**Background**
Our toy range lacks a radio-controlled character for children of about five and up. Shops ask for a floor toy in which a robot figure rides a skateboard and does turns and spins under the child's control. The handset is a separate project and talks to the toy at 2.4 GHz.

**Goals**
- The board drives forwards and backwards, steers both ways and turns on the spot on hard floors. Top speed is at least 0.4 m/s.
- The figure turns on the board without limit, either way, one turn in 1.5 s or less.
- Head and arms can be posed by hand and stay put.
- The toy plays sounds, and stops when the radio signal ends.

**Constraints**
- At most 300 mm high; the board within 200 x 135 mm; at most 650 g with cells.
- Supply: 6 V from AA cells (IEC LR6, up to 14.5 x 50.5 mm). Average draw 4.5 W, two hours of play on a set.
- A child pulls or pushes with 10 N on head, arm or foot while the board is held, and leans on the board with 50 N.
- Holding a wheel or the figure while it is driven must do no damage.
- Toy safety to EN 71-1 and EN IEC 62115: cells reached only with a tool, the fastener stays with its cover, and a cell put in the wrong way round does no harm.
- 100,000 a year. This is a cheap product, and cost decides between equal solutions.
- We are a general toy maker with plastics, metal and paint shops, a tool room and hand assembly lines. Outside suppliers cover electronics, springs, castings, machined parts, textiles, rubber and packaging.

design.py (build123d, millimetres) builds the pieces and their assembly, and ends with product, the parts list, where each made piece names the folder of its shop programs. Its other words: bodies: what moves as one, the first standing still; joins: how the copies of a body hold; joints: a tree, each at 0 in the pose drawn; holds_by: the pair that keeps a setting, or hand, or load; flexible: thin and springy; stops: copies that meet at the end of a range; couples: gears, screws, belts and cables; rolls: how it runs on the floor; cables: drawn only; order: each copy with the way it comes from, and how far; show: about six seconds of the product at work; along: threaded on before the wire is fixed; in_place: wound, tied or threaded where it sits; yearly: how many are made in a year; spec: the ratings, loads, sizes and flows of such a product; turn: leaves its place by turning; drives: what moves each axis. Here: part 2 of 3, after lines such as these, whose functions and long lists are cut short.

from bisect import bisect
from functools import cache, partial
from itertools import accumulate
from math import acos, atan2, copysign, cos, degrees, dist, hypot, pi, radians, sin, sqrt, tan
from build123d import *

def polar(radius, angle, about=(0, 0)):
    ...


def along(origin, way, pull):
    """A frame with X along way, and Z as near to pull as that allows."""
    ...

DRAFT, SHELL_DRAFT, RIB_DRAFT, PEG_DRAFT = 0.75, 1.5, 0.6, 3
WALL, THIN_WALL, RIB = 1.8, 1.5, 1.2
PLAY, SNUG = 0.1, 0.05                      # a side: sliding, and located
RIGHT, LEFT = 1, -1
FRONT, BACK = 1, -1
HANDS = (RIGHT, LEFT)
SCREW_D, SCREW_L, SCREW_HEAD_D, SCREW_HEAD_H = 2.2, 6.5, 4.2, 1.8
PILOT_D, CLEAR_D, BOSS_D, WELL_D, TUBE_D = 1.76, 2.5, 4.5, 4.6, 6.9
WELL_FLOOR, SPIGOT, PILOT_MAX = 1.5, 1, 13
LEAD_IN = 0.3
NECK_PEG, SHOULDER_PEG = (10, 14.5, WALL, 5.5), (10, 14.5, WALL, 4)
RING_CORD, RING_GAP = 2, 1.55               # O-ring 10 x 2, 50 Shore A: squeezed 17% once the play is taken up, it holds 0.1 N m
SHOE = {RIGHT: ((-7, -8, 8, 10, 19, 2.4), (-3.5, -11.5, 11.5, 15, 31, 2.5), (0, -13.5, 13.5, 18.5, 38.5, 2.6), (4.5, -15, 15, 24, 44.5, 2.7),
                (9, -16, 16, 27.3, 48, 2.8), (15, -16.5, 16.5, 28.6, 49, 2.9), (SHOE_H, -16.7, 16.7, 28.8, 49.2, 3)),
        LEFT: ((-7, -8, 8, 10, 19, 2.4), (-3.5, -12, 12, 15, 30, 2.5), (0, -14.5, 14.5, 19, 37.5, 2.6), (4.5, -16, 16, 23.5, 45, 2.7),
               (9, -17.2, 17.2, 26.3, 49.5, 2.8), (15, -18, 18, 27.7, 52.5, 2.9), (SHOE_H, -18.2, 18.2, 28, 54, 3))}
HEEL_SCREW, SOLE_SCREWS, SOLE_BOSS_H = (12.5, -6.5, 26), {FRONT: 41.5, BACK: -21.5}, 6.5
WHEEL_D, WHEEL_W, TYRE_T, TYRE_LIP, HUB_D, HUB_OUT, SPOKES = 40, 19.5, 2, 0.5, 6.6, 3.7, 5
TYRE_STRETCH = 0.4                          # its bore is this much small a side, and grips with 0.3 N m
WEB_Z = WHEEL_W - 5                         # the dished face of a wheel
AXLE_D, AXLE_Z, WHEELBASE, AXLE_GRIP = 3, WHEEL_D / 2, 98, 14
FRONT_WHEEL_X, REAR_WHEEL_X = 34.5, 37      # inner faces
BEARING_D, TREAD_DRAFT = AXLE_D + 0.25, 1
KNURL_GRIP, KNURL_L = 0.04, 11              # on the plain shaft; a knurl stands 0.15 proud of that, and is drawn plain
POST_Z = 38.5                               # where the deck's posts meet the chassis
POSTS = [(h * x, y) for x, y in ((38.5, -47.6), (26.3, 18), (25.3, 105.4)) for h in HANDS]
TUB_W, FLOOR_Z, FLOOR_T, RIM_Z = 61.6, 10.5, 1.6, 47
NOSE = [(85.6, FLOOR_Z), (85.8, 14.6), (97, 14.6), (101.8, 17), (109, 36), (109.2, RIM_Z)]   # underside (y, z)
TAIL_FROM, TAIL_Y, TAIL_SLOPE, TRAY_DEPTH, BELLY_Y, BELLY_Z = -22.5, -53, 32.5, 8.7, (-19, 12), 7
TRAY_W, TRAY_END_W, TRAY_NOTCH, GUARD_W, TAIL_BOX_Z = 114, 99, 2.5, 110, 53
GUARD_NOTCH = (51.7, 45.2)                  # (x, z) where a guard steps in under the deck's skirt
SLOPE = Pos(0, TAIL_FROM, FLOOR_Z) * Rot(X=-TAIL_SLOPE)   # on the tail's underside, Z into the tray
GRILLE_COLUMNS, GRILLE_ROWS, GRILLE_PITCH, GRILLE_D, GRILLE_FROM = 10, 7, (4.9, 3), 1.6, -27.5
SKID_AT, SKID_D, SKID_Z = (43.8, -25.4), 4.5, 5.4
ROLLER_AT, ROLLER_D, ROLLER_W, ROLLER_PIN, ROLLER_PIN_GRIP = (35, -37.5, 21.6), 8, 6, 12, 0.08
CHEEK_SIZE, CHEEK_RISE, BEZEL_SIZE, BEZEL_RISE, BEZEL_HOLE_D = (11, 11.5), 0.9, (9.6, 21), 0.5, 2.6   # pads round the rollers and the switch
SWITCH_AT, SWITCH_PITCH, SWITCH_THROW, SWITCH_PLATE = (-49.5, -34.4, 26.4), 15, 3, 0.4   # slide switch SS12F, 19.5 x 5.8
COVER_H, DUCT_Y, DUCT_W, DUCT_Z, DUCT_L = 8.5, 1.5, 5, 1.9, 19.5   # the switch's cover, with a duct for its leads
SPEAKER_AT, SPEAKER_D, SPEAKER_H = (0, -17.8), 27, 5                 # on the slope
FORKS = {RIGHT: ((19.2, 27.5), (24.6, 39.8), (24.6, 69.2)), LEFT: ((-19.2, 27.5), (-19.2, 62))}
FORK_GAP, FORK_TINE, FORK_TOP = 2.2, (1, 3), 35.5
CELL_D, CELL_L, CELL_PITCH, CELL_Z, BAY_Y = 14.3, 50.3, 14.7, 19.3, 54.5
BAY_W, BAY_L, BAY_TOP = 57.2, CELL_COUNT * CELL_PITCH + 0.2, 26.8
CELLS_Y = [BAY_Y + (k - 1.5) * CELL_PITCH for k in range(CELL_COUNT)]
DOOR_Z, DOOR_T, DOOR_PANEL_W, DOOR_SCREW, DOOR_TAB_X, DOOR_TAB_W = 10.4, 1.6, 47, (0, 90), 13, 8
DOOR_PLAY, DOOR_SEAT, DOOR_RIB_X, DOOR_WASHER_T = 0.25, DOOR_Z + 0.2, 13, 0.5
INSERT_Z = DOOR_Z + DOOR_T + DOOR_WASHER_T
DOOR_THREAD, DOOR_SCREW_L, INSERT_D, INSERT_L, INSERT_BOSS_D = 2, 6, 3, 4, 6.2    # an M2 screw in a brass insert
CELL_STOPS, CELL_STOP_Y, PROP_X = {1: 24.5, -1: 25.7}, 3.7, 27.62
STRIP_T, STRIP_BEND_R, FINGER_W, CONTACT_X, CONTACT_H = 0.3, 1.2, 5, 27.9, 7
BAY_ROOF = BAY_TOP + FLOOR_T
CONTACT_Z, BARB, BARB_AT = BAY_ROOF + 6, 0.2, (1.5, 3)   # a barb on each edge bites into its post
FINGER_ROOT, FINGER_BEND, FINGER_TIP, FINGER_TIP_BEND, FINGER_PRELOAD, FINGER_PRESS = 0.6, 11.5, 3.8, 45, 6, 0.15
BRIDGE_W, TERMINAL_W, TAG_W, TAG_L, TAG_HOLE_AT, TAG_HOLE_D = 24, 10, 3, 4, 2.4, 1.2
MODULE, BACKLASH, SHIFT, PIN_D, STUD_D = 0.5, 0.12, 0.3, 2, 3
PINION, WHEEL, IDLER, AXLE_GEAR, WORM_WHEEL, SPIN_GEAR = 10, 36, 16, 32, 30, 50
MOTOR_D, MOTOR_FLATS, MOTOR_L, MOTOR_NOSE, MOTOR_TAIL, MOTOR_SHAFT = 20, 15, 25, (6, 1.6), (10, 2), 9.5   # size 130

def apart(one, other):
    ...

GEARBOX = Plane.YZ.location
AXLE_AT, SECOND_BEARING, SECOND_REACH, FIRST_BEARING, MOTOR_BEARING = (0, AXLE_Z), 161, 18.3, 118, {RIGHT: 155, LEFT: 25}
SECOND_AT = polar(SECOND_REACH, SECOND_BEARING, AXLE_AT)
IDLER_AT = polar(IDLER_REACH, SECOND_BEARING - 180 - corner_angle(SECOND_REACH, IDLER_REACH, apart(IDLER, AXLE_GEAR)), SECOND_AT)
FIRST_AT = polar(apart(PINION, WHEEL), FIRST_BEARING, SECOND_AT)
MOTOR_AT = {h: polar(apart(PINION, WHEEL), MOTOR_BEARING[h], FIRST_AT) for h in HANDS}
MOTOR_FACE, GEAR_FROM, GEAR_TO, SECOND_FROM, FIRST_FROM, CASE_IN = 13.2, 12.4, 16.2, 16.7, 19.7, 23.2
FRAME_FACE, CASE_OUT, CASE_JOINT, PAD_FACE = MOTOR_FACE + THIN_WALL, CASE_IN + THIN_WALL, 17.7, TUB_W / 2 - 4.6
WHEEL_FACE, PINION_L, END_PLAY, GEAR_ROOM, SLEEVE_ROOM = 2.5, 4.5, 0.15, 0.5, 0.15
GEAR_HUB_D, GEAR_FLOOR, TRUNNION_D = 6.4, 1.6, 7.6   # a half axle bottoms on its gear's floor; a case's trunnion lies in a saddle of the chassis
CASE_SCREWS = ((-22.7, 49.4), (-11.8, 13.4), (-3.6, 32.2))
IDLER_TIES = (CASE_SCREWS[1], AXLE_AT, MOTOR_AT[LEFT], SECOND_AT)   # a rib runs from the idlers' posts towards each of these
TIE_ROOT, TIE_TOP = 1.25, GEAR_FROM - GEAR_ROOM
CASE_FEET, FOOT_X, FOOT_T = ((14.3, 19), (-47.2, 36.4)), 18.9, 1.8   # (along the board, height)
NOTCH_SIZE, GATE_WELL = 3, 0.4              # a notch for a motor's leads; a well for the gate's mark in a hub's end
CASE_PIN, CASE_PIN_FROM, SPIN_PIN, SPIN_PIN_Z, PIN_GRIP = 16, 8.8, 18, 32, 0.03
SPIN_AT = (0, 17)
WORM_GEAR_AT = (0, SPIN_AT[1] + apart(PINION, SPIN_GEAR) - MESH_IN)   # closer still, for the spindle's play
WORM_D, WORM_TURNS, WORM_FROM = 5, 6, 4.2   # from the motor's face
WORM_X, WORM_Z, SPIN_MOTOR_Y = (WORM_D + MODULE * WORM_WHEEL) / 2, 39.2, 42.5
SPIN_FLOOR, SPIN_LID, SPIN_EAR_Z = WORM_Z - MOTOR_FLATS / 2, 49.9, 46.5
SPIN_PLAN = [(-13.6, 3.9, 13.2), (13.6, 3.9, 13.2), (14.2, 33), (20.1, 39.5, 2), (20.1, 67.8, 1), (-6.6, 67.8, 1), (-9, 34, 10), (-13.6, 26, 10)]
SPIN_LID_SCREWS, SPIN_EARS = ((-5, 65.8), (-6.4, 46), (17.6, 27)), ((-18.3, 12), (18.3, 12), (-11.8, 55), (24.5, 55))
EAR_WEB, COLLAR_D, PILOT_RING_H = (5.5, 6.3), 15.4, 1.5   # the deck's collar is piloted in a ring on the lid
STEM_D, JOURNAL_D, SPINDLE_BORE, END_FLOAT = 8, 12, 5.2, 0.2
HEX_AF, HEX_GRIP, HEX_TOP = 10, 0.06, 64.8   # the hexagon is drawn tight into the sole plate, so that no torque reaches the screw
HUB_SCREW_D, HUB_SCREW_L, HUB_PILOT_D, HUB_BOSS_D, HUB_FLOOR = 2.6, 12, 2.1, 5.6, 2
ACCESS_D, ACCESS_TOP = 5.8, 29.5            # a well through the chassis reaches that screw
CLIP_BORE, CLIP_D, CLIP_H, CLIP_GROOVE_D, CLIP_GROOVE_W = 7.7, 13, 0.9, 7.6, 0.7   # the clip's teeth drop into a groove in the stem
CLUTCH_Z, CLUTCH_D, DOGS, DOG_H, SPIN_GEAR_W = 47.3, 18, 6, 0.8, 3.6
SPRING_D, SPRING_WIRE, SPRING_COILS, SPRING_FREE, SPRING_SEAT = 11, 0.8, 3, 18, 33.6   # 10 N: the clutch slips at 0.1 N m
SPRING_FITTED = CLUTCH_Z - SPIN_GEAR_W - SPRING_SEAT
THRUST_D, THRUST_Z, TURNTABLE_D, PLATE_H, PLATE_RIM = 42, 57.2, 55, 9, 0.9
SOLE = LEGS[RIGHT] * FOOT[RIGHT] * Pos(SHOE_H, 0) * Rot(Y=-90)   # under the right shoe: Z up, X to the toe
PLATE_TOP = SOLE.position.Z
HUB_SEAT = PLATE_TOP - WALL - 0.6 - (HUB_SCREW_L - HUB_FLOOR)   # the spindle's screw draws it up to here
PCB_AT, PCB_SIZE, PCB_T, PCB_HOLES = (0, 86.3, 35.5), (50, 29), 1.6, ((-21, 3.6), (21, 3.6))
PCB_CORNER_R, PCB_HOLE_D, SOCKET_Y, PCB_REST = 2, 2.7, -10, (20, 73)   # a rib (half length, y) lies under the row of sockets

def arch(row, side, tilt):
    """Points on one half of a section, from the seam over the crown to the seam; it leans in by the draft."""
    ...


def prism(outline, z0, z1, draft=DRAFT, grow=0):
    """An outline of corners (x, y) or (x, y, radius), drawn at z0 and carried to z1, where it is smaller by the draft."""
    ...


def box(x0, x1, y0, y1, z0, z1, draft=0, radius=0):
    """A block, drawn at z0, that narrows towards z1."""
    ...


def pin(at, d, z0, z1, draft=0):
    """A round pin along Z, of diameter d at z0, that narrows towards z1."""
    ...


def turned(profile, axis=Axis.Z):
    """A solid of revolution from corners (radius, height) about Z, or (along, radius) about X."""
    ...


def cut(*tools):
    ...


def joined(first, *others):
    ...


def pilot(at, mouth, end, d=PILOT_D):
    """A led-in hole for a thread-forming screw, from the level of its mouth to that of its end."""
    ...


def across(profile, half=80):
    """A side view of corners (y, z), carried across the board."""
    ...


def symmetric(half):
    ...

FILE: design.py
def slope_z(y, lift=0):
    """The height of the tail's underside at y, or of a plane that lies lift inside it."""
    return FLOOR_Z + (TAIL_FROM - y) * tan(radians(TAIL_SLOPE)) + lift / cos(radians(TAIL_SLOPE))


def guard_face(z, wall=0):
    """The y of the wall between tray and rear wheels."""
    return TAIL_FROM - wall + (z - FLOOR_Z) * tan(radians(DRAFT))


def tray_top(ahead=0):
    """All above the tray's low rim, as far as the guards' face or so far ahead of it."""
    level, y = slope_z(TAIL_Y) + TRAY_DEPTH, guard_face(20, -ahead)
    return across([(-70, level), (TAIL_Y + 3, level), (y, level - (y - TAIL_Y - 3) * tan(radians(TAIL_SLOPE))), (guard_face(70, -ahead), 70), (-70, 70)])


@cache
def chassis_body(wall=0):
    """Tub and tail tray as one solid; with wall, the room in them."""
    half, end, notch = TRAY_W / 2 - 0.3, TRAY_END_W / 2, TAIL_Y + TRAY_NOTCH
    with BuildPart() as body:
        add(prism(symmetric([(TUB_W / 2 - 0.5, -30), (TUB_W / 2 - 0.5, 115)]), FLOOR_Z, RIM_Z + 10 * wall, -DRAFT, -wall))
        add(prism(symmetric([(end, TAIL_Y + 0.3), (end, notch), (half, notch), (half, TAIL_FROM)]), FLOOR_Z, RIM_Z + 10 * wall, -DRAFT, -wall))
        side_view = [(-60, slope_z(-60)), (TAIL_FROM, FLOOR_Z), *NOSE[:-1], (NOSE[-1][0] + 0.4, 80), (-60, 80)]
        add(Plane.YZ.location * prism(side_view, -80, 80, 0, -wall), mode=Mode.INTERSECT)
        belly = TUB_W / 2 - 0.8 - wall
        add(box(-belly, belly, BELLY_Y[0] + wall, BELLY_Y[1] - wall, BELLY_Z + wall, FLOOR_Z + 2, -DRAFT))
    return body.part


def bay(wall=0):
    """The battery bay, open from below."""
    return box(-BAY_W / 2 - wall, BAY_W / 2 + wall, BAY_Y - BAY_L / 2 - wall, BAY_Y + BAY_L / 2 + wall, FLOOR_Z - 1, BAY_TOP + wall, RIB_DRAFT)


def pockets(wall=0):
    """Rooms that open in the tail's underside: for the rollers and the switch's knob."""
    x, y, z = ROLLER_AT
    w, r = ROLLER_W / 2 + 0.4 + wall * 2.1, ROLLER_D / 2 + 0.7 + wall
    rooms = [box(h * x - w, h * x + w, y - r, y + r, 10, z + r, DRAFT) for h in HANDS]
    x, y, z = SWITCH_AT
    return [*rooms, box(x - 4.6 - wall, x + 4 + wall, y - 4.5 - wall, y + 4.5 + wall, 10, z - FLOOR_T + wall, DRAFT)]


def pin_slots():
    x, y, z = ROLLER_AT
    r = (PIN_D - ROLLER_PIN_GRIP) / 2
    return [Pos(h * x, 0) * across([(y - r - 0.3, 10), (y + r + 0.3, 10), (y + r, z - 1.5), (y + r, z + PIN_D / 2, r - 0.05), (y - r, z + PIN_D / 2, r - 0.05), (y - r, z - 1.5)], ROLLER_PIN / 2 + PLAY)
            for h in HANDS]


def door_notches():
    y0 = BAY_Y - BAY_L / 2
    return [box(h * DOOR_TAB_X - DOOR_TAB_W / 2 - 0.3, h * DOOR_TAB_X + DOOR_TAB_W / 2 + 0.3, y0 - FLOOR_T - 0.1, y0 + 1, FLOOR_Z - 1, FLOOR_Z + FLOOR_T + 2.4, DRAFT) for h in HANDS]


def sunk(x0, x1, y0, y1, depth):
    """A shallow recess in the tail's underside."""
    return Pos((x0 + x1) / 2, 0) * across([(y1 + 0.5, 9), (y1, slope_z(y1, depth)), (y0, slope_z(y0, depth)), (y0 - 0.5, 9)], abs(x1 - x0) / 2)


def tail_marks(hand):
    """The groove along the grille's panel, and the shallow recesses at its corners."""
    x = hand * (TUB_W / 2 - 0.6)
    return (sunk(x - 0.35, x + 0.35, -50.5, TAIL_FROM - 1, 0.4), sunk(x + hand * 0.1, x - hand * 5.9, -48.5, -44.8, 0.6),
            sunk(x + hand * 0.1, x - hand * 4.6, -26.6, -24, 0.6))


def tail_pad(at, size, rise, radius):
    """A raised pad on the tail's underside."""
    (x, y), (w, l) = at[:2], size
    return box(x - w / 2, x + w / 2, y - l / 2, y + l / 2, 32, 8, DRAFT, radius) & SLOPE * box(-70, 70, -60, 0, -rise, 0.5)


def saddle(hand):
    """It takes a trunnion of the wheel drive, in line with the axle's bearing."""
    r, half = TRUNNION_D / 2 + SNUG, TRUNNION_D / 2 + 1.8
    block = box(*sorted((hand * (CASE_OUT + 0.35), hand * (PAD_FACE + 0.3))), -half, half, AXLE_Z + 1.5, BELLY_Z, -RIB_DRAFT)
    return block - across([(-r - 0.6, AXLE_Z + 2), (-r, AXLE_Z + 0.3), (-r, AXLE_Z - r + SNUG, r - SNUG), (r, AXLE_Z - r + SNUG, r - SNUG), (r, AXLE_Z + 0.3), (r + 0.6, AXLE_Z + 2)])


def axle_holes(hand):
    r = BEARING_D / 2
    return [Pos(0, y, AXLE_Z) * Rot(Y=90 * hand) * turned([(0, 25), (r, 25), (r, TUB_W / 2 - 0.8), (r + 0.6, TUB_W / 2 - 0.2), (r + 0.6, 32), (0, 32)]) for y in (0, WHEELBASE)]


def contact_places():
    """(side, y, width, the fingers' y) of the three bridges and the two terminals."""
    bridges = [(side, (CELLS_Y[k] + CELLS_Y[k + 1]) / 2, BRIDGE_W, CELLS_Y[k:k + 2]) for k, side in enumerate((RIGHT, LEFT, RIGHT))]
    return bridges + [(LEFT, CELLS_Y[k], TERMINAL_W, [CELLS_Y[k]]) for k in (0, 3)]


def blind(d, mouth, end, lead=LEAD_IN):
    """A blind hole with a lead-in, from the level of its mouth to that of its end."""
    way = copysign(1, end - mouth)
    return turned([(0, mouth - way * 0.01), (d / 2 + lead, mouth - way * 0.01), (d / 2, mouth + way * lead), (d / 2, end), (0, end)])


def boss(at, z0, z1, depth=SCREW_L):
    """A screw boss that stands from z0 up to z1."""
    return pin(at, BOSS_D, z1, z0, -RIB_DRAFT) - pilot(at, z1, z1 - depth)


def make_chassis():
    floor, half = FLOOR_Z + FLOOR_T, TUB_W / 2
    with BuildPart() as chassis:
        add(chassis_body())
        cut(chassis_body(FLOOR_T))
        cut(tray_top(0.5) - box(-half - 0.5, half + 0.5, TAIL_FROM - 1, 0, 0, 80))
        within, above_slope = chassis_body(FLOOR_T / 2), SLOPE * box(-70, 70, -60, 30, FLOOR_T / 2, 70)
        # Wheel guards, and the box in the tail that hides the gearbox
        for h in HANDS:
            guard = across([(guard_face(12, FLOOR_T + 0.6), 12.6), (guard_face(12), 12), (guard_face(RIM_Z), RIM_Z), (guard_face(RIM_Z, FLOOR_T - 0.2), RIM_Z)])
            notch = box(*sorted((h * GUARD_NOTCH[0], h * 70)), -30, -15, GUARD_NOTCH[1], RIM_Z + 1, -DRAFT)
            add((guard & box(*sorted((h * (half - 1.4), h * (GUARD_W / 2 + 0.4))), -30, -15, 11, RIM_Z + 1, DRAFT)) - notch)
        outside = prism(symmetric([(half + 0.4, TAIL_Y + 0.5, 3), (half + 0.4, TAIL_FROM - 0.6)]), FLOOR_Z, TAIL_BOX_Z, RIB_DRAFT)
        inside = prism(symmetric([(half - 1.9, TAIL_Y + 2.7, 1), (half - 1.9, -10)]), FLOOR_Z - 1, TAIL_BOX_Z + 1, -RIB_DRAFT)
        add((outside - inside) & above_slope)
        y, z = SWITCH_AT[1] + DUCT_Y, SWITCH_AT[2] + DUCT_Z
        cut(box(-half - 2, -half + 3, y - DUCT_W / 2 - PLAY, y + DUCT_W / 2 + PLAY, z - PLAY, 60, -RIB_DRAFT))   # way for the duct of the switch's leads
        # Battery bay with ribs between the cells and at their ends
        add(bay(FLOOR_T) & within)
        add([hood & above_slope for hood in pockets(FLOOR_T)])
        add([tail_pad((h * ROLLER_AT[0], ROLLER_AT[1]), CHEEK_SIZE, CHEEK_RISE, 3) for h in HANDS] + [tail_pad(SWITCH_AT, BEZEL_SIZE, BEZEL_RISE, 4)])
        cut(bay(), *pockets())
        add([box(-17, 17, y - 0.5, y + 0.5, CELL_Z + 3.2, BAY_TOP + 0.5, -RIB_DRAFT) for y in (BAY_Y - CELL_PITCH, BAY_Y, BAY_Y + CELL_PITCH)])
        add([box(*sorted((h * CELL_STOPS[h * (-1) ** k], h * (half - 1.4))), y + e * CELL_STOP_Y - 0.6, y + e * CELL_STOP_Y + 0.6, BAY_TOP + 0.5, CELL_Z - 3, RIB_DRAFT)
             for k, y in enumerate(CELLS_Y) for h in HANDS for e in (1, -1)])
        for side, y, width, fingers in contact_places():
            x = side * CONTACT_X
            add([box(*sorted((x - side * 1.5, side * (half - 1))), y + e * width / 2 - 1.4, y + e * width / 2 + 1.4, BAY_ROOF - 0.5, CONTACT_Z + CONTACT_H, RIB_DRAFT) for e in (1, -1)])
            cut(box(*sorted((x, x + side * (STRIP_T - 0.02))), y - width / 2, y + width / 2, CONTACT_Z, CONTACT_Z + 9),
                *(box(*sorted((x - side * 4.5, x + side * (STRIP_T + PLAY))), f - FINGER_W / 2 - 0.4, f + FINGER_W / 2 + 0.4, BAY_TOP - 0.5, BAY_ROOF + 0.01) for f in fingers))
        add([box(*sorted(((-1) ** k * PROP_X, (-1) ** k * (half - 1.4))), y - 0.7, y + 0.7, CELL_Z - 5, BAY_ROOF, -RIB_DRAFT) for k, y in enumerate(CELLS_Y)])
        w, l = FORK_TINE
        add([box(u - w / 2, u + w / 2, y - l / 2, y + l / 2, FORK_TOP, BAY_ROOF - 0.5, -RIB_DRAFT)
             for forks in FORKS.values() for x, y in forks for u in (x - (FORK_GAP + w) / 2, x + (FORK_GAP + w) / 2)])
        add(box(-PCB_REST[0], PCB_REST[0], PCB_REST[1] - 0.5, PCB_REST[1] + 0.5, PCB_AT[2], BAY_ROOF - 0.5, -RIB_DRAFT))
        add(pin(DOOR_SCREW, INSERT_BOSS_D, INSERT_Z, 15, -RIB_DRAFT) + pin(DOOR_SCREW, INSERT_BOSS_D, 15, INSERT_Z + INSERT_L + 2.7, RIB_DRAFT))
        cut(Pos(DOOR_SCREW) * blind(INSERT_D, INSERT_Z, INSERT_Z + INSERT_L + 1.2), *door_notches())
        add(pin(SPIN_AT, ACCESS_D + 2 * RIB, ACCESS_TOP, FLOOR_Z + 0.5, -RIB_DRAFT))
        cut(pin(SPIN_AT, ACCESS_D, ACCESS_TOP + 0.01, FLOOR_Z - 1, -RIB_DRAFT))
        # Wells for the deck's posts, bearing pads, and bosses for gearbox, board and switch
        add([pin(at, TUBE_D, POST_Z + SPIGOT, 5, -RIB_DRAFT) & within for at in POSTS])
        add([box(*sorted((h * PAD_FACE, h * half)), y - 3.2, y + 3.2, AXLE_Z + 3.4, BELLY_Z, -RIB_DRAFT) & within for h in HANDS for y in (0, WHEELBASE)])
        add([saddle(h) & within for h in HANDS])
        y, z = CASE_FEET[1]
        add([box(h * FOOT_X - 1.5, h * FOOT_X + 1.5, TAIL_Y + 1.5, y - 1.5, z - 0.5, FLOOR_Z, -RIB_DRAFT) & above_slope for h in HANDS])
        add([boss((h * FOOT_X, y), BELLY_Z, z) & within for y, z in CASE_FEET for h in HANDS])
        add([boss((PCB_AT[0] + x, PCB_AT[1] + y), 15, PCB_AT[2], PILOT_MAX) & within for x, y in PCB_HOLES])
        x, y, z = SWITCH_AT
        lug = (x, y - SWITCH_PITCH / 2)
        add([boss((x, y + SWITCH_PITCH / 2), FLOOR_Z, z, 9) & above_slope, pin(lug, BOSS_D, z, FLOOR_Z, -RIB_DRAFT) & above_slope, pin(lug, CLEAR_D - 0.2, z, z + 1.5, PEG_DRAFT)])
        # Webs tie the bosses that stand near a wall to it
        add(box(x - 1.8, x + 1.8, y + SWITCH_PITCH / 2 + 1.2, TAIL_FROM - 0.8, z - 0.5, FLOOR_Z, -RIB_DRAFT) & above_slope)
        (tail_x, tail_y), (nose_x, nose_y) = POSTS[0], POSTS[-2]
        add([web & within for h in HANDS for web in (box(*sorted((h * nose_x, h * half)), nose_y - 2.8, nose_y + 2.8, POST_Z, FLOOR_Z, -RIB_DRAFT),
                                                     box(h * tail_x - 2.6, h * tail_x + 2.6, TAIL_Y, tail_y, POST_Z - 1, FLOOR_Z, -RIB_DRAFT))])
        # Skids with their ribs
        for h in HANDS:
            x, y, r = h * SKID_AT[0], SKID_AT[1], SKID_D / 2
            add([pin((x, y), SKID_D, SKID_Z + r, slope_z(y - r) + 0.3, -DRAFT) - SLOPE * box(-70, 70, -60, 30, 1, 70), Pos(x, y, SKID_Z + r) * Solid.make_sphere(r, angle2=0)])
            add(Pos(x, 0) * across([(y, slope_z(y) + 1), (y, slope_z(y) - 2.2), (-45, slope_z(-45) - 1), (-45.3, slope_z(-45.3) + 1)], 0.7))
            cut(pin((x, y - 0.5), 1.5, SKID_Z + r, 20, -DRAFT))
        cut(*(tool for at in POSTS for tool in (pin(at, WELL_D, POST_Z - WELL_FLOOR, 5, -RIB_DRAFT), pin(at, CLEAR_D, POST_Z - 2, POST_Z + 0.5),
                                                 pin(at, BOSS_D, POST_Z, POST_Z + 2, -PEG_DRAFT))))
        cut(*pin_slots(), *axle_holes(RIGHT), *axle_holes(LEFT), Pos(SWITCH_AT) * box(-1.8, 1.8, -1.7, SWITCH_THROW + 1.7, -3, 1).moved(Pos(0, -SWITCH_THROW / 2)))
        cut(*(tool for h in HANDS for tool in tail_marks(h)), sunk(-24, 24, -50.5, -49.8, 0.4))
        cut(*(pin((SWITCH_AT[0], SWITCH_AT[1] + e * SWITCH_PITCH / 2), BEZEL_HOLE_D, 30, 8, -DRAFT) & SLOPE * box(-70, 70, -60, 0, -2, 0.4) for e in (1, -1)))
        cut(*(pin(((i - (GRILLE_COLUMNS - 1) / 2) * GRILLE_PITCH[0] + 0.5 * (-1) ** k, y), GRILLE_D, slope_z(y) - 2, slope_z(y) + 2.6)
              for i in range(GRILLE_COLUMNS) for k in range(GRILLE_ROWS) for y in [GRILLE_FROM - k * GRILLE_PITCH[1]]))
        # Fence round the speaker
        for u, v in (polar(SPEAKER_D / 2 + 0.2, a) for a in (20, 160, 230, 310)):
            spot = (SLOPE * Pos(SPEAKER_AT[0] + u, SPEAKER_AT[1] + v, FLOOR_T + (2 if v > 0 else 0))).position
            out = Vector(u * cos(radians(TAIL_SLOPE)), v).normalized() * 1.15
            add(pin((spot.X + out.X, spot.Y + out.Y), 2.2, spot.Z + 2, FLOOR_Z, -RIB_DRAFT) & above_slope)
    return chassis.part


def make_door():
    half, y0, y1, top = BAY_W / 2 - DOOR_PLAY, BAY_Y - BAY_L / 2 + DOOR_PLAY, BAY_Y + BAY_L / 2 - DOOR_PLAY, DOOR_Z + DOOR_T
    panel = DOOR_PANEL_W / 2
    with BuildPart() as door:
        add([box(-half, half, y0, y1, DOOR_Z, top, PEG_DRAFT, 0.5), pin(DOOR_SCREW, TUBE_D + 0.4, DOOR_Z, top, DRAFT)])
        add(box(-panel, panel, y0 + 6, DOOR_SCREW[1] + 5, DOOR_Z, DOOR_Z - DOOR_T, PEG_DRAFT, 2))
        cut(box(1.5 - panel, panel - 1.5, y0 + 7.5, y1 - 1.5, top, DOOR_Z, 10, 1))
        add([box(h * DOOR_RIB_X - 0.5, h * DOOR_RIB_X + 0.5, y0 + 6, y1 - 1, DOOR_Z - 0.5, CELL_Z - CELL_D / 2 - SNUG, DRAFT) for h in HANDS])
        hook = FLOOR_Z + FLOOR_T + PLAY
        for h in HANDS:
            add(Pos(h * DOOR_TAB_X, 0) * across([(y0 + 0.2, top - 1), (y0 - 0.9, top - 0.6), (y0 - 1.2, hook), (y0 - 4, hook), (y0 - 4, hook + 0.7),
                                                 (y0 - 3.2, hook + 1.2), (y0 + 0.8, hook + 1.2), (y0 + 2, top - 0.5)], DOOR_TAB_W / 2))
        cut(pin(DOOR_SCREW, CLEAR_D, DOOR_Z - 1, top + 1), pin(DOOR_SCREW, WELL_D, DOOR_SEAT, DOOR_Z - 2, -DRAFT))
    return door.part


def cover_room(wall=0):
    """The hollow of the switch's cover, drawn about the switch; it is open towards the screw."""
    top = COVER_H - RIB + wall
    return [box(-3.1 - wall, 3.1 + wall, -8.8 - wall, 5.3 - wall, -1, top, DRAFT),
            box(0, DUCT_L + 1, DUCT_Y - DUCT_W / 2 + RIB - wall, DUCT_Y + DUCT_W / 2 - RIB + wall, -1, top - 0.2, DRAFT)]

def make_switch_cover():
    """It clamps the switch by both lugs, and hides its tags and leads."""
    with BuildPart() as cover:
        add([box(-4.4, 4.4, -10.1, 5, SWITCH_PLATE, COVER_H, DRAFT, 0.8), box(-4.35, 4.35, 3.5, 9.9, SWITCH_PLATE, SWITCH_PLATE + WELL_FLOOR, DRAFT, 0.8)])
        duct = Plane.XZ.location * prism([(0, 0), (5, 0), (7, DUCT_Z), (25, DUCT_Z), (25, 10), (0, 10)], -10, 10, 0)
        add(duct & box(0, DUCT_L, DUCT_Y - DUCT_W / 2, DUCT_Y + DUCT_W / 2, SWITCH_PLATE, COVER_H - 0.2, DRAFT))
        cut(*cover_room(), pin((0, SWITCH_PITCH / 2), CLEAR_D, 0, 3))
    return cover.part


def barb(half, way):
    """The corners (across, up) of the barb on one edge of a contact."""
    return [(way * half, BARB_AT[0]), (way * (half + BARB), BARB_AT[1]), (way * half, BARB_AT[1])]


def finger_length():
    """The straight of a contact finger whose crest presses on the cell's end."""
    a, r = radians(FINGER_BEND), STRIP_BEND_R + STRIP_T
    return (CONTACT_X - CELL_L / 2 + FINGER_PRESS - (STRIP_BEND_R + r) * (1 - cos(a))) / sin(a)


def make_contact(width, fingers, tag=0):
    """X along the wall, Y up, Z towards the cells; the face towards the cells is at z = 0."""
    with BuildPart() as contact:
        with BuildSketch(Plane.XY.offset(-STRIP_T)):
            with Locations((0, CONTACT_H / 2)):
                RectangleRounded(width, CONTACT_H, STRIP_T)
            for way in (1, -1):
                Polygon(*barb(width / 2, way)[::way], align=None)
            if tag:
                with Locations((0, CONTACT_H + tag / 2 - 1)):
                    RectangleRounded(TAG_W, tag + 2, 1)
                with Locations((0, CONTACT_H + TAG_HOLE_AT)):
                    Circle(TAG_HOLE_D / 2, mode=Mode.SUBTRACT)
        extrude(amount=STRIP_T)
        with BuildSketch(Plane.YZ):
            with BuildLine():
                middle = STRIP_BEND_R + STRIP_T / 2
                root = Line((0, -STRIP_T / 2), (-FINGER_ROOT, -STRIP_T / 2))
                knee = JernArc(root @ 1, root % 1, middle, -FINGER_BEND)
                leaf = Line(knee @ 1, knee @ 1 + (knee % 1) * finger_length())
                crest = JernArc(leaf @ 1, leaf % 1, middle, FINGER_TIP_BEND)
                Line(crest @ 1, crest @ 1 + (crest % 1) * FINGER_TIP)
            trace(line_width=STRIP_T)
        finger = extrude(amount=FINGER_W / 2, both=True, mode=Mode.PRIVATE)
        with Locations(*((x, 0) for x in fingers)):
            add(finger)
    return contact.part


def make_bridge():
    return make_contact(BRIDGE_W, (-CELL_PITCH / 2, CELL_PITCH / 2))


def make_terminal():
    return make_contact(TERMINAL_W, (0,), tag=TAG_L)


# ---------------------------------------------------------------- wheels and axles
def tyre_key(r):
    return [(r + rise, WHEEL_W / 2 + z) for rise, z in ((0, -1.8), (TYRE_LIP, -0.8), (TYRE_LIP, 0.8), (0, 1.8))]


def make_wheel(diameter=WHEEL_D, lip=False):
    """Z outward from the inner face. The tread is crowned by its draft; a rear wheel has a lip that keys its tyre."""
    r, web, lean, bore = diameter / 2, WEB_Z, WHEEL_W / 2 * tan(radians(TREAD_DRAFT)), (AXLE_D - KNURL_GRIP) / 2
    tread = [(r - lean, 0), (r, WHEEL_W / 2), (r - lean, WHEEL_W)]
    if lip:
        tread[1:2] = tyre_key(r)
    with BuildPart() as wheel:
        with BuildSketch(Plane.XZ) as section:
            Polygon((0, web - 0.6), (0.9, web - 0.6), (0.95, AXLE_GRIP - HUB_OUT), (bore, AXLE_GRIP - HUB_OUT),
                    (bore, AXLE_GRIP - HUB_OUT - KNURL_L), (AXLE_D / 2, AXLE_GRIP - HUB_OUT - KNURL_L - 0.5), (AXLE_D / 2 + 0.1, 0.4 - HUB_OUT), (bore + 0.5, -HUB_OUT),
                    (HUB_D / 2 - 0.2, -HUB_OUT), (HUB_D / 2, web - WALL),
                    (r - WALL - 0.3, web - WALL), (r - WALL, 0), *tread, (r - WALL, WHEEL_W), (r - WALL - 0.8, web), (4.5, web), (3.5, web + 1.2), (0, web + 1.2), align=None)
            fillet([v for v in section.vertices() if abs(v.X - r + lean) < 0.01], 0.8)
        revolve(axis=Axis.Z)
        add([Rot(Z=360 * k / SPOKES) * box(HUB_D / 2 - 0.8, r - 1, -0.5, 0.5, web - 7, web - 1, -RIB_DRAFT) for k in range(SPOKES)])
    return wheel.part


def make_rear_wheel():
    return make_wheel(WHEEL_D - 2 * TYRE_T, lip=True)


def make_tyre():
    """Its tread is drawn as it runs and its bore as moulded"""
    r, seat, lean = WHEEL_D / 2, WHEEL_D / 2 - TYRE_T - TYRE_STRETCH, WHEEL_W / 2 * tan(radians(TREAD_DRAFT))
    with BuildPart() as tyre:
        with BuildSketch(Plane.XZ) as section:
            Polygon((seat - lean, 0), (r - lean, 0), (r, WHEEL_W / 2), (r - lean, WHEEL_W), (seat - lean, WHEEL_W),
                    *tyre_key(seat)[::-1], align=None)
            fillet([v for v in section.vertices() if abs(v.X - r + lean) < 0.01], 1.4)
        revolve(axis=Axis.Z)
    return tyre.part


AXLE_ENDS = {"front": [h * (FRONT_WHEEL_X - HUB_OUT + AXLE_GRIP) for h in (LEFT, RIGHT)], "rear": [GEAR_FLOOR, REAR_WHEEL_X - HUB_OUT + AXLE_GRIP]}
AXLE_CHAMFER, PIN_CHAMFER = 0.4, 0.2


def make_axle(which):
    """Both ends are knurled, to bite into wheel and gear."""
    with BuildPart() as axle:
        Cylinder(AXLE_D / 2, AXLE_ENDS[which][1] - AXLE_ENDS[which][0], align=(Align.CENTER, Align.CENTER, Align.MIN))
        chamfer(axle.edges().filter_by(GeomType.CIRCLE), AXLE_CHAMFER)
    return axle.part


def make_roller_pin():
    """Both ends are knurled, to bite into the chassis."""
    with BuildPart() as roller_pin:
        Cylinder(PIN_D / 2, ROLLER_PIN, align=(Align.CENTER, Align.CENTER, Align.MIN))
        chamfer(roller_pin.edges().filter_by(GeomType.CIRCLE), PIN_CHAMFER)
    return roller_pin.part


def make_roller():
    with BuildPart() as roller:
        with BuildSketch(Plane.XZ):
            with BuildLine():
                tread = ThreePointArc((ROLLER_D / 2 - 1.3, -ROLLER_W / 2), (ROLLER_D / 2, 0), (ROLLER_D / 2 - 1.3, ROLLER_W / 2))
                Polyline(tread @ 1, (PIN_D / 2 + PLAY, ROLLER_W / 2), (PIN_D / 2 + PLAY, -ROLLER_W / 2), tread @ 0)
            make_face()
        revolve(axis=Axis.Z)
    return roller.part


# ---------------------------------------------------------------- gears
def teeth(count, z0, z1, shift=0):
    """An involute spur gear from z0 to z1, a tooth on +X."""
    pitch, angle = MODULE * count / 2, radians(20)
    base, root, tip = pitch * cos(angle), pitch - MODULE * (1.25 - shift), pitch + MODULE * ((0.85 if count == PINION else 1) + shift)
    involute = lambda a: tan(a) - a
    half = lambda r: degrees((pi / 2 + 2 * shift * tan(angle) - BACKLASH / MODULE / 2) / count + involute(angle) - involute(acos(min(base / r, 1))))
    low, edges = max(base, root), []
    at = lambda r, a: (*polar(r, a), z0)
    for k in range(count):
        a = 360 * k / count
        for e in (-1, 1):
            edges.append(Edge.make_three_point_arc(*(at(r, a + e * half(r)) for r in (low, (low + tip) / 2, tip))))
            edges += [Edge.make_line(at(root, a + e * half(low)), at(low, a + e * half(low)))] if low > root else []
        edges.append(Edge.make_line(at(tip, a - half(tip)), at(tip, a + half(tip))))
        edges.append(Edge.make_line(at(root, a + half(low)), at(root, a + 360 / count - half(low))))
    return Solid.extrude(Face(Wire.combine(edges)[0]), (0, 0, z1 - z0))


def meshed(at, count, other_at, other_count, other_turn):
    """How far a gear stands turned when its teeth lie between its mate's."""
    way = degrees(atan2(at[1] - other_at[1], at[0] - other_at[0]))
    return (way + 180 + 180 / count + (way - other_turn) * other_count / count) % (360 / count)


def bore(d, z0, z1, lead=0.25):
    """A hole with a lead-in at both ends."""
    return turned([(0, z0), (d / 2 + lead, z0), (d / 2, z0 + lead), (d / 2, z1 - lead), (d / 2 + lead, z1), (0, z1)])


def dish(inner, outer, z, depth):
    """A ring-shaped hollow that thins a wheel's web."""
    return turned([(inner, z), (outer, z), (outer - 0.3, z + depth), (inner + 0.3, z + depth)])


def make_pinion():
    with BuildPart() as pinion:
        add(teeth(PINION, 0, PINION_L, SHIFT))
        cut(bore(PIN_D - KNURL_GRIP, 0, PINION_L))
    return pinion.part


def make_cluster(face):
    """The first or the second gear: a pinion under a wheel that begins at face."""
    with BuildPart() as gear:
        add([teeth(PINION, face - PINION_L, face, SHIFT), teeth(WHEEL, face, face + WHEEL_FACE, -SHIFT)])
        cut(bore(PIN_D + 2 * PLAY - SNUG, face - PINION_L, face + WHEEL_FACE), dish(2.8, 7, face + WHEEL_FACE, -0.9))
    return gear.part


def make_idler():
    with BuildPart() as gear:
        add(teeth(IDLER, GEAR_FROM, GEAR_TO))
        cut(bore(STUD_D + 2 * PLAY - SNUG, GEAR_FROM, GEAR_TO))
    return gear.part


def make_axle_gear():
    """Its long hub is the half axle's inner bearing. The axle bottoms in the bore, and the two hubs meet under the press."""
    grip, top = (AXLE_D - KNURL_GRIP) / 2, GEAR_FLOOR + KNURL_L
    with BuildPart() as gear:
        add([teeth(AXLE_GEAR, GEAR_FROM, GEAR_TO), pin((0, 0), GEAR_HUB_D, GEAR_FROM, PLAY, RIB_DRAFT)])
        chamfer(gear.edges().group_by(Axis.Z)[0], LEAD_IN)
        cut(turned([(0, GEAR_FLOOR), (grip, GEAR_FLOOR), (grip, top), (AXLE_D / 2, top + 0.5), (AXLE_D / 2 + 0.1, GEAR_TO - 0.4), (grip + 0.5, GEAR_TO), (0, GEAR_TO)]),
            dish(GEAR_HUB_D / 2 + 0.3, 6.2, GEAR_TO, -1.8), pin((0, 0), 2, 0, GATE_WELL, 30))
    return gear.part


def make_worm():
    """One start, right-handed; with so small a lead it runs on a narrow wheel with straight teeth."""
    lead, tip, root = pi * MODULE, WORM_D / 2 + MODULE, WORM_D / 2 - 1.25 * MODULE
    half = lambda r: (lead / 4 - BACKLASH / 4 - (r - WORM_D / 2) * tan(radians(20))) / lead * 360
    radii = [root + (tip - root) * k / 6 for k in range(7)]
    with BuildPart() as worm:
        with BuildSketch(mode=Mode.PRIVATE) as section:
            with BuildLine():
                flanks = [Spline(*(polar(r, e * half(r)) for r in radii)) for e in (1, -1)]
                ThreePointArc(flanks[0] @ 1, (tip, 0), flanks[1] @ 1)
                ThreePointArc(flanks[0] @ 0, (-root, 0), flanks[1] @ 0)
            make_face()
        turn = Solid.extrude_linear_with_rotation(section.face(), (0, 0, 0), (0, 0, lead), 360)
        add([Pos(Z=k * lead) * turn for k in range(WORM_TURNS)])
        length, bore_r = WORM_TURNS * lead, (PIN_D - KNURL_GRIP) / 2
        add(turned([(bore_r, 0.1), (root - 0.1, 0.1), (tip + 0.2, 1.3), (tip + 0.2, length - 1.3), (root - 0.1, length - 0.1), (bore_r, length - 0.1)]), mode=Mode.INTERSECT)
    return worm.part


def make_worm_gear():
    low = WORM_Z - WHEEL_FACE / 2
    with BuildPart() as gear:
        add([teeth(WORM_WHEEL, low, low + WHEEL_FACE), teeth(PINION, low + WHEEL_FACE, CLUTCH_Z + 0.2, SHIFT)])
        cut(bore(PIN_D + 2 * PLAY - SNUG, low, CLUTCH_Z + 0.2), dish(2.6, 5.8, low, 0.9))
    return gear.part


def dogs(grow=0):
    """The clutch's teeth: ridges with flanks of 45 degrees."""
    foot, top = DOG_H + 0.4 + grow, DOG_H + grow
    ridge = across([(-foot, CLUTCH_Z), (foot, CLUTCH_Z), (foot - top, CLUTCH_Z + top), (top - foot, CLUTCH_Z + top)], 1.4 + 4 * grow)
    return [Rot(Z=360 * k / DOGS) * Pos(7, 0) * ridge for k in range(DOGS)]


def make_clutch_gear():
    with BuildPart() as gear:
        add([teeth(SPIN_GEAR, CLUTCH_Z - SPIN_GEAR_W, CLUTCH_Z, -SHIFT), *dogs()])
        cut(bore(STEM_D + 2 * PLAY - SNUG, CLUTCH_Z - SPIN_GEAR_W, CLUTCH_Z), dish(6.3, 10.4, CLUTCH_Z - SPIN_GEAR_W, 1.7))
    return gear.part


def hexagon(across_flats):
    return [polar(across_flats / sqrt(3), 60 * k) for k in range(6)]


def make_spindle():
    """A parallel stem for gear, spring and clip, clutch face, journal, and a hexagon that drives the sole plate."""
    low, flange, shoulder, r = SPIN_FLOOR - THIN_WALL, SPIN_LID - END_FLOAT, THRUST_Z + 0.6, JOURNAL_D / 2
    stem, groove, ledge = STEM_D / 2, CLIP_GROOVE_D / 2, SPRING_SEAT - CLIP_H
    with BuildPart() as spindle:
        add(turned([(0, low), (stem - LEAD_IN, low), (stem, low + 2 * LEAD_IN), (stem, ledge), (groove, ledge), (groove, ledge + CLIP_GROOVE_W - 0.2),
                    (stem, ledge + CLIP_GROOVE_W), (stem, CLUTCH_Z), (CLUTCH_D / 2, CLUTCH_Z), (CLUTCH_D / 2, flange),
                    (r + 0.04, flange), (r - 0.04, shoulder - 0.4), (r - 0.4, shoulder), (0, shoulder)]))
        add(prism(hexagon(HEX_AF + HEX_GRIP), shoulder, HEX_TOP, RIB_DRAFT))
        chamfer(spindle.edges().group_by(Axis.Z)[-1], 0.5)
        cut(*dogs(SNUG / 2), pin((0, 0), SPINDLE_BORE, HUB_SEAT - HUB_FLOOR, low - 1, -RIB_DRAFT), pin((0, 0), HUB_SCREW_D + 0.3, HUB_SEAT - 3, HUB_SEAT + 1),
            pin((0, 0), HUB_BOSS_D + 3 * PLAY, HUB_SEAT, HEX_TOP + 1, -SHELL_DRAFT))
    return spindle.part


def make_spring():
    with BuildPart() as spring:
        with BuildSketch():
            Circle(SPRING_D / 2)
            Circle(SPRING_D / 2 - SPRING_WIRE, mode=Mode.SUBTRACT)
        extrude(amount=SPRING_FITTED)
    return spring.part


# ---------------------------------------------------------------- gearbox cases
def motor_outline(grow=0):
    r, flat_at = MOTOR_D / 2 + grow, MOTOR_FLATS / 2 + grow
    return lambda z0, z1, draft=0: pin((0, 0), 2 * r, z0, z1, draft) & box(-flat_at, flat_at, -20, 20, z0, z1, draft)


MOTOR_SEAT = {h: Pos(MOTOR_AT[h]) * Rot(Z=MOTOR_BEARING[h]) for h in HANDS}
GEAR_PINS = {FIRST_AT: FIRST_FROM, SECOND_AT: SECOND_FROM}


def sleeve(hand, skin, z0, z1, draft):
    return MOTOR_SEAT[hand] * motor_outline(SLEEVE_ROOM + skin)(z0, z1, draft)


def drive_outline(skin, z0, z1, draft):
    """The wheel drive's outline, which follows its gears, motors and screws at the distance skin."""
    rooms = [(AXLE_AT, AXLE_GEAR + 2), (SECOND_AT, WHEEL + 2 - 2 * SHIFT), (FIRST_AT, WHEEL + 2 - 2 * SHIFT), (IDLER_AT, IDLER + 18)]
    return joined(*(pin(at, MODULE * tips + 2 * (GEAR_ROOM + skin), z0, z1, draft) for at, tips in rooms),
                  *(sleeve(h, skin, z0, z1, draft) for h in HANDS), pin(polar(3.6, 217, CASE_SCREWS[2]), 8 + 2 * skin, z0, z1, draft))


def motor_pocket(hand, grow=0):
    """It is open on the far face of the frame, where a notch lets the leads out."""
    floor, mouth, half = hand * (MOTOR_FACE + grow), -hand * FRAME_FACE, NOTCH_SIZE / 2
    lean = (MOTOR_FACE + FRAME_FACE) * tan(radians(RIB_DRAFT))
    return [MOTOR_SEAT[hand] * tool for tool in (
        motor_outline(SNUG + grow)(floor, mouth - hand, -RIB_DRAFT), motor_outline(SNUG + lean + LEAD_IN)(mouth, mouth + hand, 20),
        box(MOTOR_FLATS / 2 - 1, MOTOR_FLATS / 2 + 3, -half, half, mouth + hand * NOTCH_SIZE, mouth - hand, -PEG_DRAFT))]


def speaker_pad():
    """The foot that presses the speaker's foam gasket on the grille, drawn in the gearbox's frame."""
    spot = lambda v, lift: tuple((GEARBOX.inverse() * SLOPE * Pos(0, SPEAKER_AT[1] + v, FLOOR_T + SPEAKER_H + lift)).position)[:2]
    return [spot(-5, 0), spot(-2.6, 0), spot(-2.6, 3.8), spot(-5, 3)]


def idler_tie(towards):
    """A rib through the web that braces both idlers' posts against a neighbour: no case can hold a stud's end, which lies under the second gear."""
    frame = along((*IDLER_AT, 0), Vector(towards) - Vector(IDLER_AT), (0, 0, 1))
    root, top = TIE_ROOT / 2, TIE_ROOT / 2 - TIE_TOP * tan(radians(RIB_DRAFT))
    return frame * Plane.YZ.location * prism(symmetric([(top, -TIE_TOP), (root, 0), (top, TIE_TOP)]), 0, dist(IDLER_AT, towards), 0)


def make_gear_frame():
    """A web with a rim, posts and studs on either side: every gear is located before a case goes on."""
    web, seat = THIN_WALL / 2, GEAR_FROM - END_PLAY
    with BuildPart() as frame:
        add([drive_outline(THIN_WALL, h * FRAME_FACE, 0, -DRAFT) for h in HANDS])
        cut(*(drive_outline(0, h * FRAME_FACE, h * web, DRAFT) for h in HANDS))
        add([sleeve(motor, THIN_WALL - SNUG, h * FRAME_FACE, 0, -DRAFT) for motor in HANDS for h in HANDS])
        for h in HANDS:
            add([pin(FIRST_AT, 5.6, h * (FIRST_FROM - PINION_L - END_PLAY), 0, -DRAFT), pin(SECOND_AT, 4.4, h * (SECOND_FROM - PINION_L - END_PLAY), 0, -DRAFT),
                 pin(IDLER_AT, STUD_D + 1, h * seat, 0, -DRAFT), pin(AXLE_AT, GEAR_HUB_D + 3, h * seat, 0, -DRAFT),
                 *(pin(at, BOSS_D, h * CASE_JOINT, 0, -DRAFT) for at in CASE_SCREWS)])
            r, top = STUD_D / 2, GEAR_TO + END_PLAY
            add(Pos(IDLER_AT) * turned([(0, h * seat), (r, h * seat), (r, h * (top - LEAD_IN)), (r - LEAD_IN, h * top), (0, h * top)]))
        add([idler_tie(at) for at in IDLER_TIES])
        add(prism(speaker_pad(), -1.5, 1.5, 0))
        for h in HANDS:
            cut(*motor_pocket(h), pin(MOTOR_AT[h], MOTOR_NOSE[0] + 0.6, h * (MOTOR_FACE - 1), h * (FRAME_FACE + 1)))
            r = GEAR_HUB_D / 2 + PLAY
            cut(Pos(AXLE_AT) * turned([(0, 0), (r - seat * tan(radians(RIB_DRAFT)), 0), (r, h * (seat - LEAD_IN)), (r + LEAD_IN, h * seat), (0, h * seat)]),
                *(Pos(at) * blind(PIN_D - PIN_GRIP, h * (face - PINION_L - END_PLAY), h * CASE_PIN_FROM) for at, face in GEAR_PINS.items()),
                *(pilot(at, h * CASE_JOINT, h * (CASE_JOINT - PILOT_MAX)) for at in CASE_SCREWS))
            for at in GEAR_PINS:   # a pin is gripped at its foot, and its post is cored below it
                cut(pin(at, PIN_D - PIN_GRIP, h * (CASE_PIN_FROM + 3), h * CASE_JOINT, -DRAFT), pin(at, PIN_D - 0.5, h * CASE_PIN_FROM, h * web, DRAFT))
    return frame.part


@cache
def drive_case_body(hand, wall=0):
    """The cup over one train; with wall, the room in it."""
    return drive_outline(THIN_WALL - wall, hand * (FRAME_FACE - wall), hand * (CASE_OUT - wall), DRAFT)


def make_drive_case(hand):
    """It holds the ends of its own train's pins, and the tail of the other wheel's motor."""
    rim, inner, outer, joint, end = (hand * z for z in (FRAME_FACE, CASE_IN, CASE_OUT, CASE_JOINT, PAD_FACE - 0.2))
    root = inner + hand * 0.5
    with BuildPart() as case:
        add([drive_case_body(hand), *(pin(at, TUBE_D + 0.3, rim, outer, DRAFT) for at in CASE_SCREWS)])
        for y, z in CASE_FEET:
            way = copysign(1, y)
            add(box(*sorted((y - way * 5.5, y + way * 2.9)), z - SNUG, z + FOOT_T + SNUG, rim, hand * (FOOT_X + 3), RIB_DRAFT))
        cut(drive_case_body(hand, THIN_WALL))
        first, second = (pin(at, BOSS_D, hand * (face + WHEEL_FACE + END_PLAY), root, -DRAFT) for at, face in GEAR_PINS.items())
        add([first, second - pin(FIRST_AT, 2 * apart(PINION, WHEEL) - 0.6, hand * (FIRST_FROM + WHEEL_FACE + 0.4), rim, -DRAFT)])   # open where the first gear passes
        add([pin(at, BOSS_D, outer - hand * 0.5, end, DRAFT) for at in GEAR_PINS])
        add([pin(AXLE_AT, GEAR_HUB_D, hand * (GEAR_TO + END_PLAY), root, -DRAFT), pin(AXLE_AT, TRUNNION_D, outer - hand * 0.5, end)])
        add(MOTOR_SEAT[-hand] * pin((2.9, 0), 3.6, hand * (MOTOR_L + MOTOR_TAIL[1] - MOTOR_FACE), root, -DRAFT))
        add([pin(at, TUBE_D - 0.1, rim, root, -RIB_DRAFT) & drive_case_body(hand, THIN_WALL / 2) for at in CASE_SCREWS])
        cut(*(Pos(at) * blind(PIN_D + SNUG, hand * (face + WHEEL_FACE + END_PLAY), hand * (CASE_PIN_FROM + CASE_PIN + 0.15), 0.25) for at, face in GEAR_PINS.items()))
        cut(pin(AXLE_AT, AXLE_D + 0.6, rim, end, RIB_DRAFT), pin(AXLE_AT, AXLE_D + 1.1, end, outer, 25))
        cut(*(tool for at in CASE_SCREWS for tool in (pin(at, WELL_D, joint + hand * WELL_FLOOR, end, -RIB_DRAFT), pin(at, CLEAR_D, joint - hand, joint + hand * 2),
                                                      pin(at, BOSS_D + 2 * PLAY, joint, rim - hand, -PEG_DRAFT))))
        r = CLEAR_D / 2
        cut(*(Pos(y, z, hand * FOOT_X) * Plane.XZ.location * prism([(-r, hand * 4), (-r, -hand * r, 1.2), (r, -hand * r, 1.2), (r, hand * 4)], -3, 1, 0) for y, z in CASE_FEET))
    return case.part


@cache
def spin_case_body(wall=0):
    return prism(SPIN_PLAN, SPIN_FLOOR - THIN_WALL + wall, SPIN_LID + wall, -RIB_DRAFT, THIN_WALL - wall)


def motor_cradles():
    places = ((SPIN_MOTOR_Y - 0.7, MOTOR_NOSE[0] / 2 + SNUG, WORM_Z), (SPIN_MOTOR_Y + MOTOR_L + 1, 8.3, WORM_Z + 3.2))
    return [Pos(WORM_X, y, z) * Plane.XZ.location * prism([(-r - 0.3, 15), (-r, -r, 2.9), (r, -r, 2.9), (r + 0.3, 15)], -1.4, 1.4, 0) for y, r, z in places]


def make_spin_case():
    with BuildPart() as case:
        add(spin_case_body())
        # Each ear is a socket for a post of the deck, tied to the wall over its whole height
        (w, reach), low = EAR_WEB, SPIN_EAR_Z - WELL_FLOOR
        for x, y in SPIN_EARS:
            add([pin((x, y), TUBE_D + 0.3, SPIN_LID, low, DRAFT), box(*sorted((x, x - copysign(reach, x))), y - w / 2, y + w / 2, SPIN_LID, low, DRAFT)])
        add(pin(SPIN_LID_SCREWS[2], BOSS_D + 1, SPIN_LID, SPIN_LID - 7.5, DRAFT))
        cut(spin_case_body(THIN_WALL))
        add([boss(at, SPIN_FLOOR - 0.5, SPIN_LID, PILOT_MAX) for at in SPIN_LID_SCREWS[:2]])
        add([pin(WORM_GEAR_AT, BOSS_D, WORM_Z - WHEEL_FACE / 2 - PLAY, SPIN_FLOOR - 0.5, -RIB_DRAFT), pin(SPIN_AT, STEM_D + 3, SPIN_FLOOR + 0.5, SPIN_FLOOR - 0.5, -DRAFT)])
        # The motor lies between a cross wall and the end wall, each with a cradle
        add([box(0, 20.6, SPIN_MOTOR_Y - 1.5, SPIN_MOTOR_Y, SPIN_FLOOR - 0.5, WORM_Z + 4, RIB_DRAFT), box(-1.4, -PLAY, 50, 59, SPIN_FLOOR - 0.5, WORM_Z + 3, RIB_DRAFT)])
        under = SPIN_FLOOR - THIN_WALL
        cut(*motor_cradles(), across([(0, SPIN_FLOOR), (0, under - 1), (7.7, under - 1)]))   # the bevel clears the wheel drive
        cut(pin(WORM_GEAR_AT, PIN_D - PIN_GRIP, SPIN_PIN_Z, SPIN_LID), pilot(SPIN_LID_SCREWS[2], SPIN_LID, SPIN_LID - 6.3),
            Pos(SPIN_AT) * bore(STEM_D + 2 * PLAY, SPIN_FLOOR - THIN_WALL, SPIN_FLOOR + 0.5, LEAD_IN),
            *(tool for at in SPIN_EARS for tool in (pin(at, CLEAR_D, 40, 48), pin(at, BOSS_D, SPIN_EAR_Z, SPIN_LID + 1, -PEG_DRAFT))))
    return case.part


def make_spin_lid():
    with BuildPart() as lid:
        add([prism(SPIN_PLAN, SPIN_LID, SPIN_LID + THIN_WALL, DRAFT, THIN_WALL + 0.2), pin(SPIN_LID_SCREWS[2], BOSS_D + 1, SPIN_LID, SPIN_LID + THIN_WALL, DRAFT)])
        add(prism(SPIN_PLAN, SPIN_LID, SPIN_LID - 1, DRAFT, 0.13) & box(-20, 25, 0, 36, 40, 60) - prism(SPIN_PLAN, SPIN_LID, SPIN_LID - 2, -DRAFT, -1))
        add(pin(WORM_GEAR_AT, 2 * PIN_D, SPIN_LID, CLUTCH_Z + 0.35, DRAFT))
        r, top = COLLAR_D / 2 + SNUG, SPIN_LID + THIN_WALL
        add(Pos(SPIN_AT) * turned([(r, top), (r + 1.4, top), (r + 1.3, top + PILOT_RING_H), (r + 0.4, top + PILOT_RING_H), (r + 0.02, top + PILOT_RING_H - 0.4)]))
        add([box(WORM_X - 6, WORM_X + 6, y - RIB / 2, y + RIB / 2, SPIN_LID, WORM_Z + MOTOR_FLATS / 2, RIB_DRAFT) for y in (SPIN_MOTOR_Y + 4, SPIN_MOTOR_Y + 19)])
        cut(pin(WORM_GEAR_AT, PIN_D + SNUG, 45, SPIN_PIN_Z + SPIN_PIN + 0.2), Pos(SPIN_AT) * bore(JOURNAL_D + 0.5, SPIN_LID, SPIN_LID + THIN_WALL),
            *(pin(at, CLEAR_D, 48, 53) for at in SPIN_LID_SCREWS))
    return lid.part


# ---------------------------------------------------------------- sole plate
def sole_fall(x):
    """How far the right sole rises from its seam, by its draft."""
    return abs(x) * tan(radians(DRAFT))


@cache
def sole_plate_body(wall=0):
    _, y0, y1, back, front, power = SHOE[RIGHT][-1]
    wires = []
    for z in (-PLATE_H - wall, -2 * PLATE_H / 3, -PLATE_H / 3, 2):
        grow = PLATE_RIM - wall + (2 - z) * tan(radians(DRAFT))
        row = (z, y0 - grow, y1 + grow, back + grow, front + grow, power, 0)
        ring = arch(row, FRONT, 0)[0] + arch(row, BACK, 0)[0][-2:0:-1]
        wires.append(Wire([Edge.make_spline([(p.Z, p.Y, z) for p in ring], periodic=True, parameters=list(range(25)))]))
    with BuildPart() as body:
        add([SOLE * Solid.make_loft(wires), pin(SPIN_AT, TURNTABLE_D - 2 * wall, PLATE_TOP - PLATE_H - wall, PLATE_TOP + 2, DRAFT)])
        cut(SOLE * Plane.XZ.location * prism([(-60, sole_fall(60) - wall), (0, -wall), (60, sole_fall(60) - wall), (60, 9), (-60, 9)], -70, 70, 0))
    return body.part


SOLE_SCREW_SEATS = [SOLE * Pos(x, 0, sole_fall(x) - WALL - 0.2) for x in SOLE_SCREWS.values()]


def make_sole_plate():
    roof = PLATE_TOP - WALL / 2
    with BuildPart() as plate:
        add(sole_plate_body())
        cut(sole_plate_body(WALL))
        # Thrust ring, hub and ribs
        add(pin(SPIN_AT, THRUST_D + 1, THRUST_Z, roof, -1) - pin(SPIN_AT, THRUST_D - 1, THRUST_Z - 1, roof + 1, 1))
        add([Pos(SPIN_AT) * Rot(Z=60 * k + 30) * box(6, THRUST_D / 2, -0.55, 0.55, THRUST_Z + 0.8, roof, -RIB_DRAFT) for k in range(6)])
        add(Pos(SPIN_AT) * (prism(hexagon(HEX_AF + 3.4), THRUST_Z + 0.8, roof, -RIB_DRAFT) - prism(hexagon(HEX_AF), THRUST_Z + 0.6, roof + 1, RIB_DRAFT)))
        add(pin(SPIN_AT, HUB_BOSS_D, HUB_SEAT, roof, -RIB_DRAFT) - pilot(SPIN_AT, HUB_SEAT, roof + 1, HUB_PILOT_D))
        for seat in SOLE_SCREW_SEATS:
            add(seat * pin((0, 0), 5.4, 0, 1, -PEG_DRAFT))
            cut(seat * pin((0, 0), CLEAR_D, -1, 4), seat * pin((0, 0), WELL_D, 0, -12, -DRAFT))
    return plate.part


# ---------------------------------------------------------------- circuit board and bought parts
def make_circuit_board():
    with BuildPart() as board:
        with BuildSketch():
            RectangleRounded(*PCB_SIZE, PCB_CORNER_R)
            with Locations(*PCB_HOLES):
                Circle(PCB_HOLE_D / 2, mode=Mode.SUBTRACT)
        extrude(amount=PCB_T)
    return board.part


def make_screw(d=SCREW_D, length=SCREW_L):
    k = d / SCREW_D
    r, high = k * SCREW_HEAD_D / 2, k * SCREW_HEAD_H
    with BuildPart() as screw:
        add(turned([(0, -length), (0.2 * k, -length), (d / 2, 0.8 * d - length), (d / 2, 0), (r, 0), (r, 1.05 * k), (1.4 * k, high), (0, high)]))
        cut(box(-d / 2, d / 2, -0.25, 0.25, 0.8 * k, 3), box(-0.25, 0.25, -d / 2, d / 2, 0.8 * k, 3))
    return screw.part


def make_door_screw():
    """ISO 7045 M2."""
    r = DOOR_THREAD / 2
    with BuildPart() as screw:
        add(turned([(0, -DOOR_SCREW_L), (r - 0.25, -DOOR_SCREW_L), (r, 0.25 - DOOR_SCREW_L), (r, 0), (2, 0), (2, 0.7), (1.2, 1.6), (0, 1.6)]))
        cut(box(-r, r, -0.25, 0.25, 0.65, 2), box(-0.25, 0.25, -r, r, 0.65, 2))
    return screw.part


def make_insert():
    with BuildPart() as insert:
        Cylinder(INSERT_D / 2, INSERT_L, align=(Align.CENTER, Align.CENTER, Align.MAX))
        Hole(DOOR_THREAD / 2)
    return insert.part


def make_dowel(length):
    with BuildPart() as dowel:
        Cylinder(PIN_D / 2, length, align=(Align.CENTER, Align.CENTER, Align.MIN))
        chamfer(dowel.edges().filter_by(GeomType.CIRCLE), PIN_CHAMFER)
    return dowel.part


MOTOR_TAGS = [(0, e * 6.8, -MOTOR_L - 1.6) for e in (1, -1)]


def make_motor():
    with BuildPart() as motor:
        add([motor_outline()(0, -MOTOR_L), pin((0, 0), MOTOR_NOSE[0], 0, MOTOR_NOSE[1]), pin((0, 0), MOTOR_TAIL[0], -MOTOR_L, -MOTOR_L - MOTOR_TAIL[1])])
        add([box(-0.9, 0.9, y - 0.15, y + 0.15, -MOTOR_L, -MOTOR_L - 2) for _, y, _ in MOTOR_TAGS])
        cut(pin((0, 0), PIN_D + SNUG, -MOTOR_L - 1, 2))
    return motor.part


def make_rotor():
    with BuildPart() as rotor:
        add(pin((0, 0), PIN_D, -MOTOR_L - 0.9, MOTOR_SHAFT))
    return rotor.part


def make_cell():
    with BuildPart() as cell:
        r = CELL_D / 2
        add(turned([(0, 0), (r - 0.4, 0), (r, 0.5), (r, 48.6), (r - 0.4, 49.1), (2.55, 49.1), (2.55, CELL_L), (0, CELL_L)]))
    return cell.part


def make_ring():
    with BuildPart() as ring:
        Torus(NECK_PEG[0] / 2 + RING_CORD / 2, RING_CORD / 2)
    return ring.part


def make_push_on_washer():
    r = CLIP_BORE / 2
    with BuildPart() as washer:
        add(turned([(r, -CLIP_H), (r + 0.2, -CLIP_H), (r + 0.9, -0.3), (CLIP_D / 2, -0.3), (CLIP_D / 2, 0), (r + 0.7, 0), (r, -0.5)]))
    return washer.part


def make_door_washer():
    """It rides on the door screw's thread, and keeps the screw in the door."""
    with BuildPart() as washer:
        Cylinder(BOSS_D / 2, DOOR_WASHER_T, align=(Align.CENTER, Align.CENTER, Align.MIN))
        Hole(DOOR_THREAD / 2)
    return washer.part


def make_speaker():
    r = SPEAKER_D / 2
    with BuildPart() as speaker:
        add(turned([(0, 1), (r - 3, 0.8), (r - 1.5, 0), (r, 0), (r, 2), (r - 2, 2), (7.5, 3.2), (6, 3.2), (6, SPEAKER_H), (0, SPEAKER_H)]))
        add(box(-11.5, -8.5, -4, 4, 1.5, 3.2))
    return speaker.part
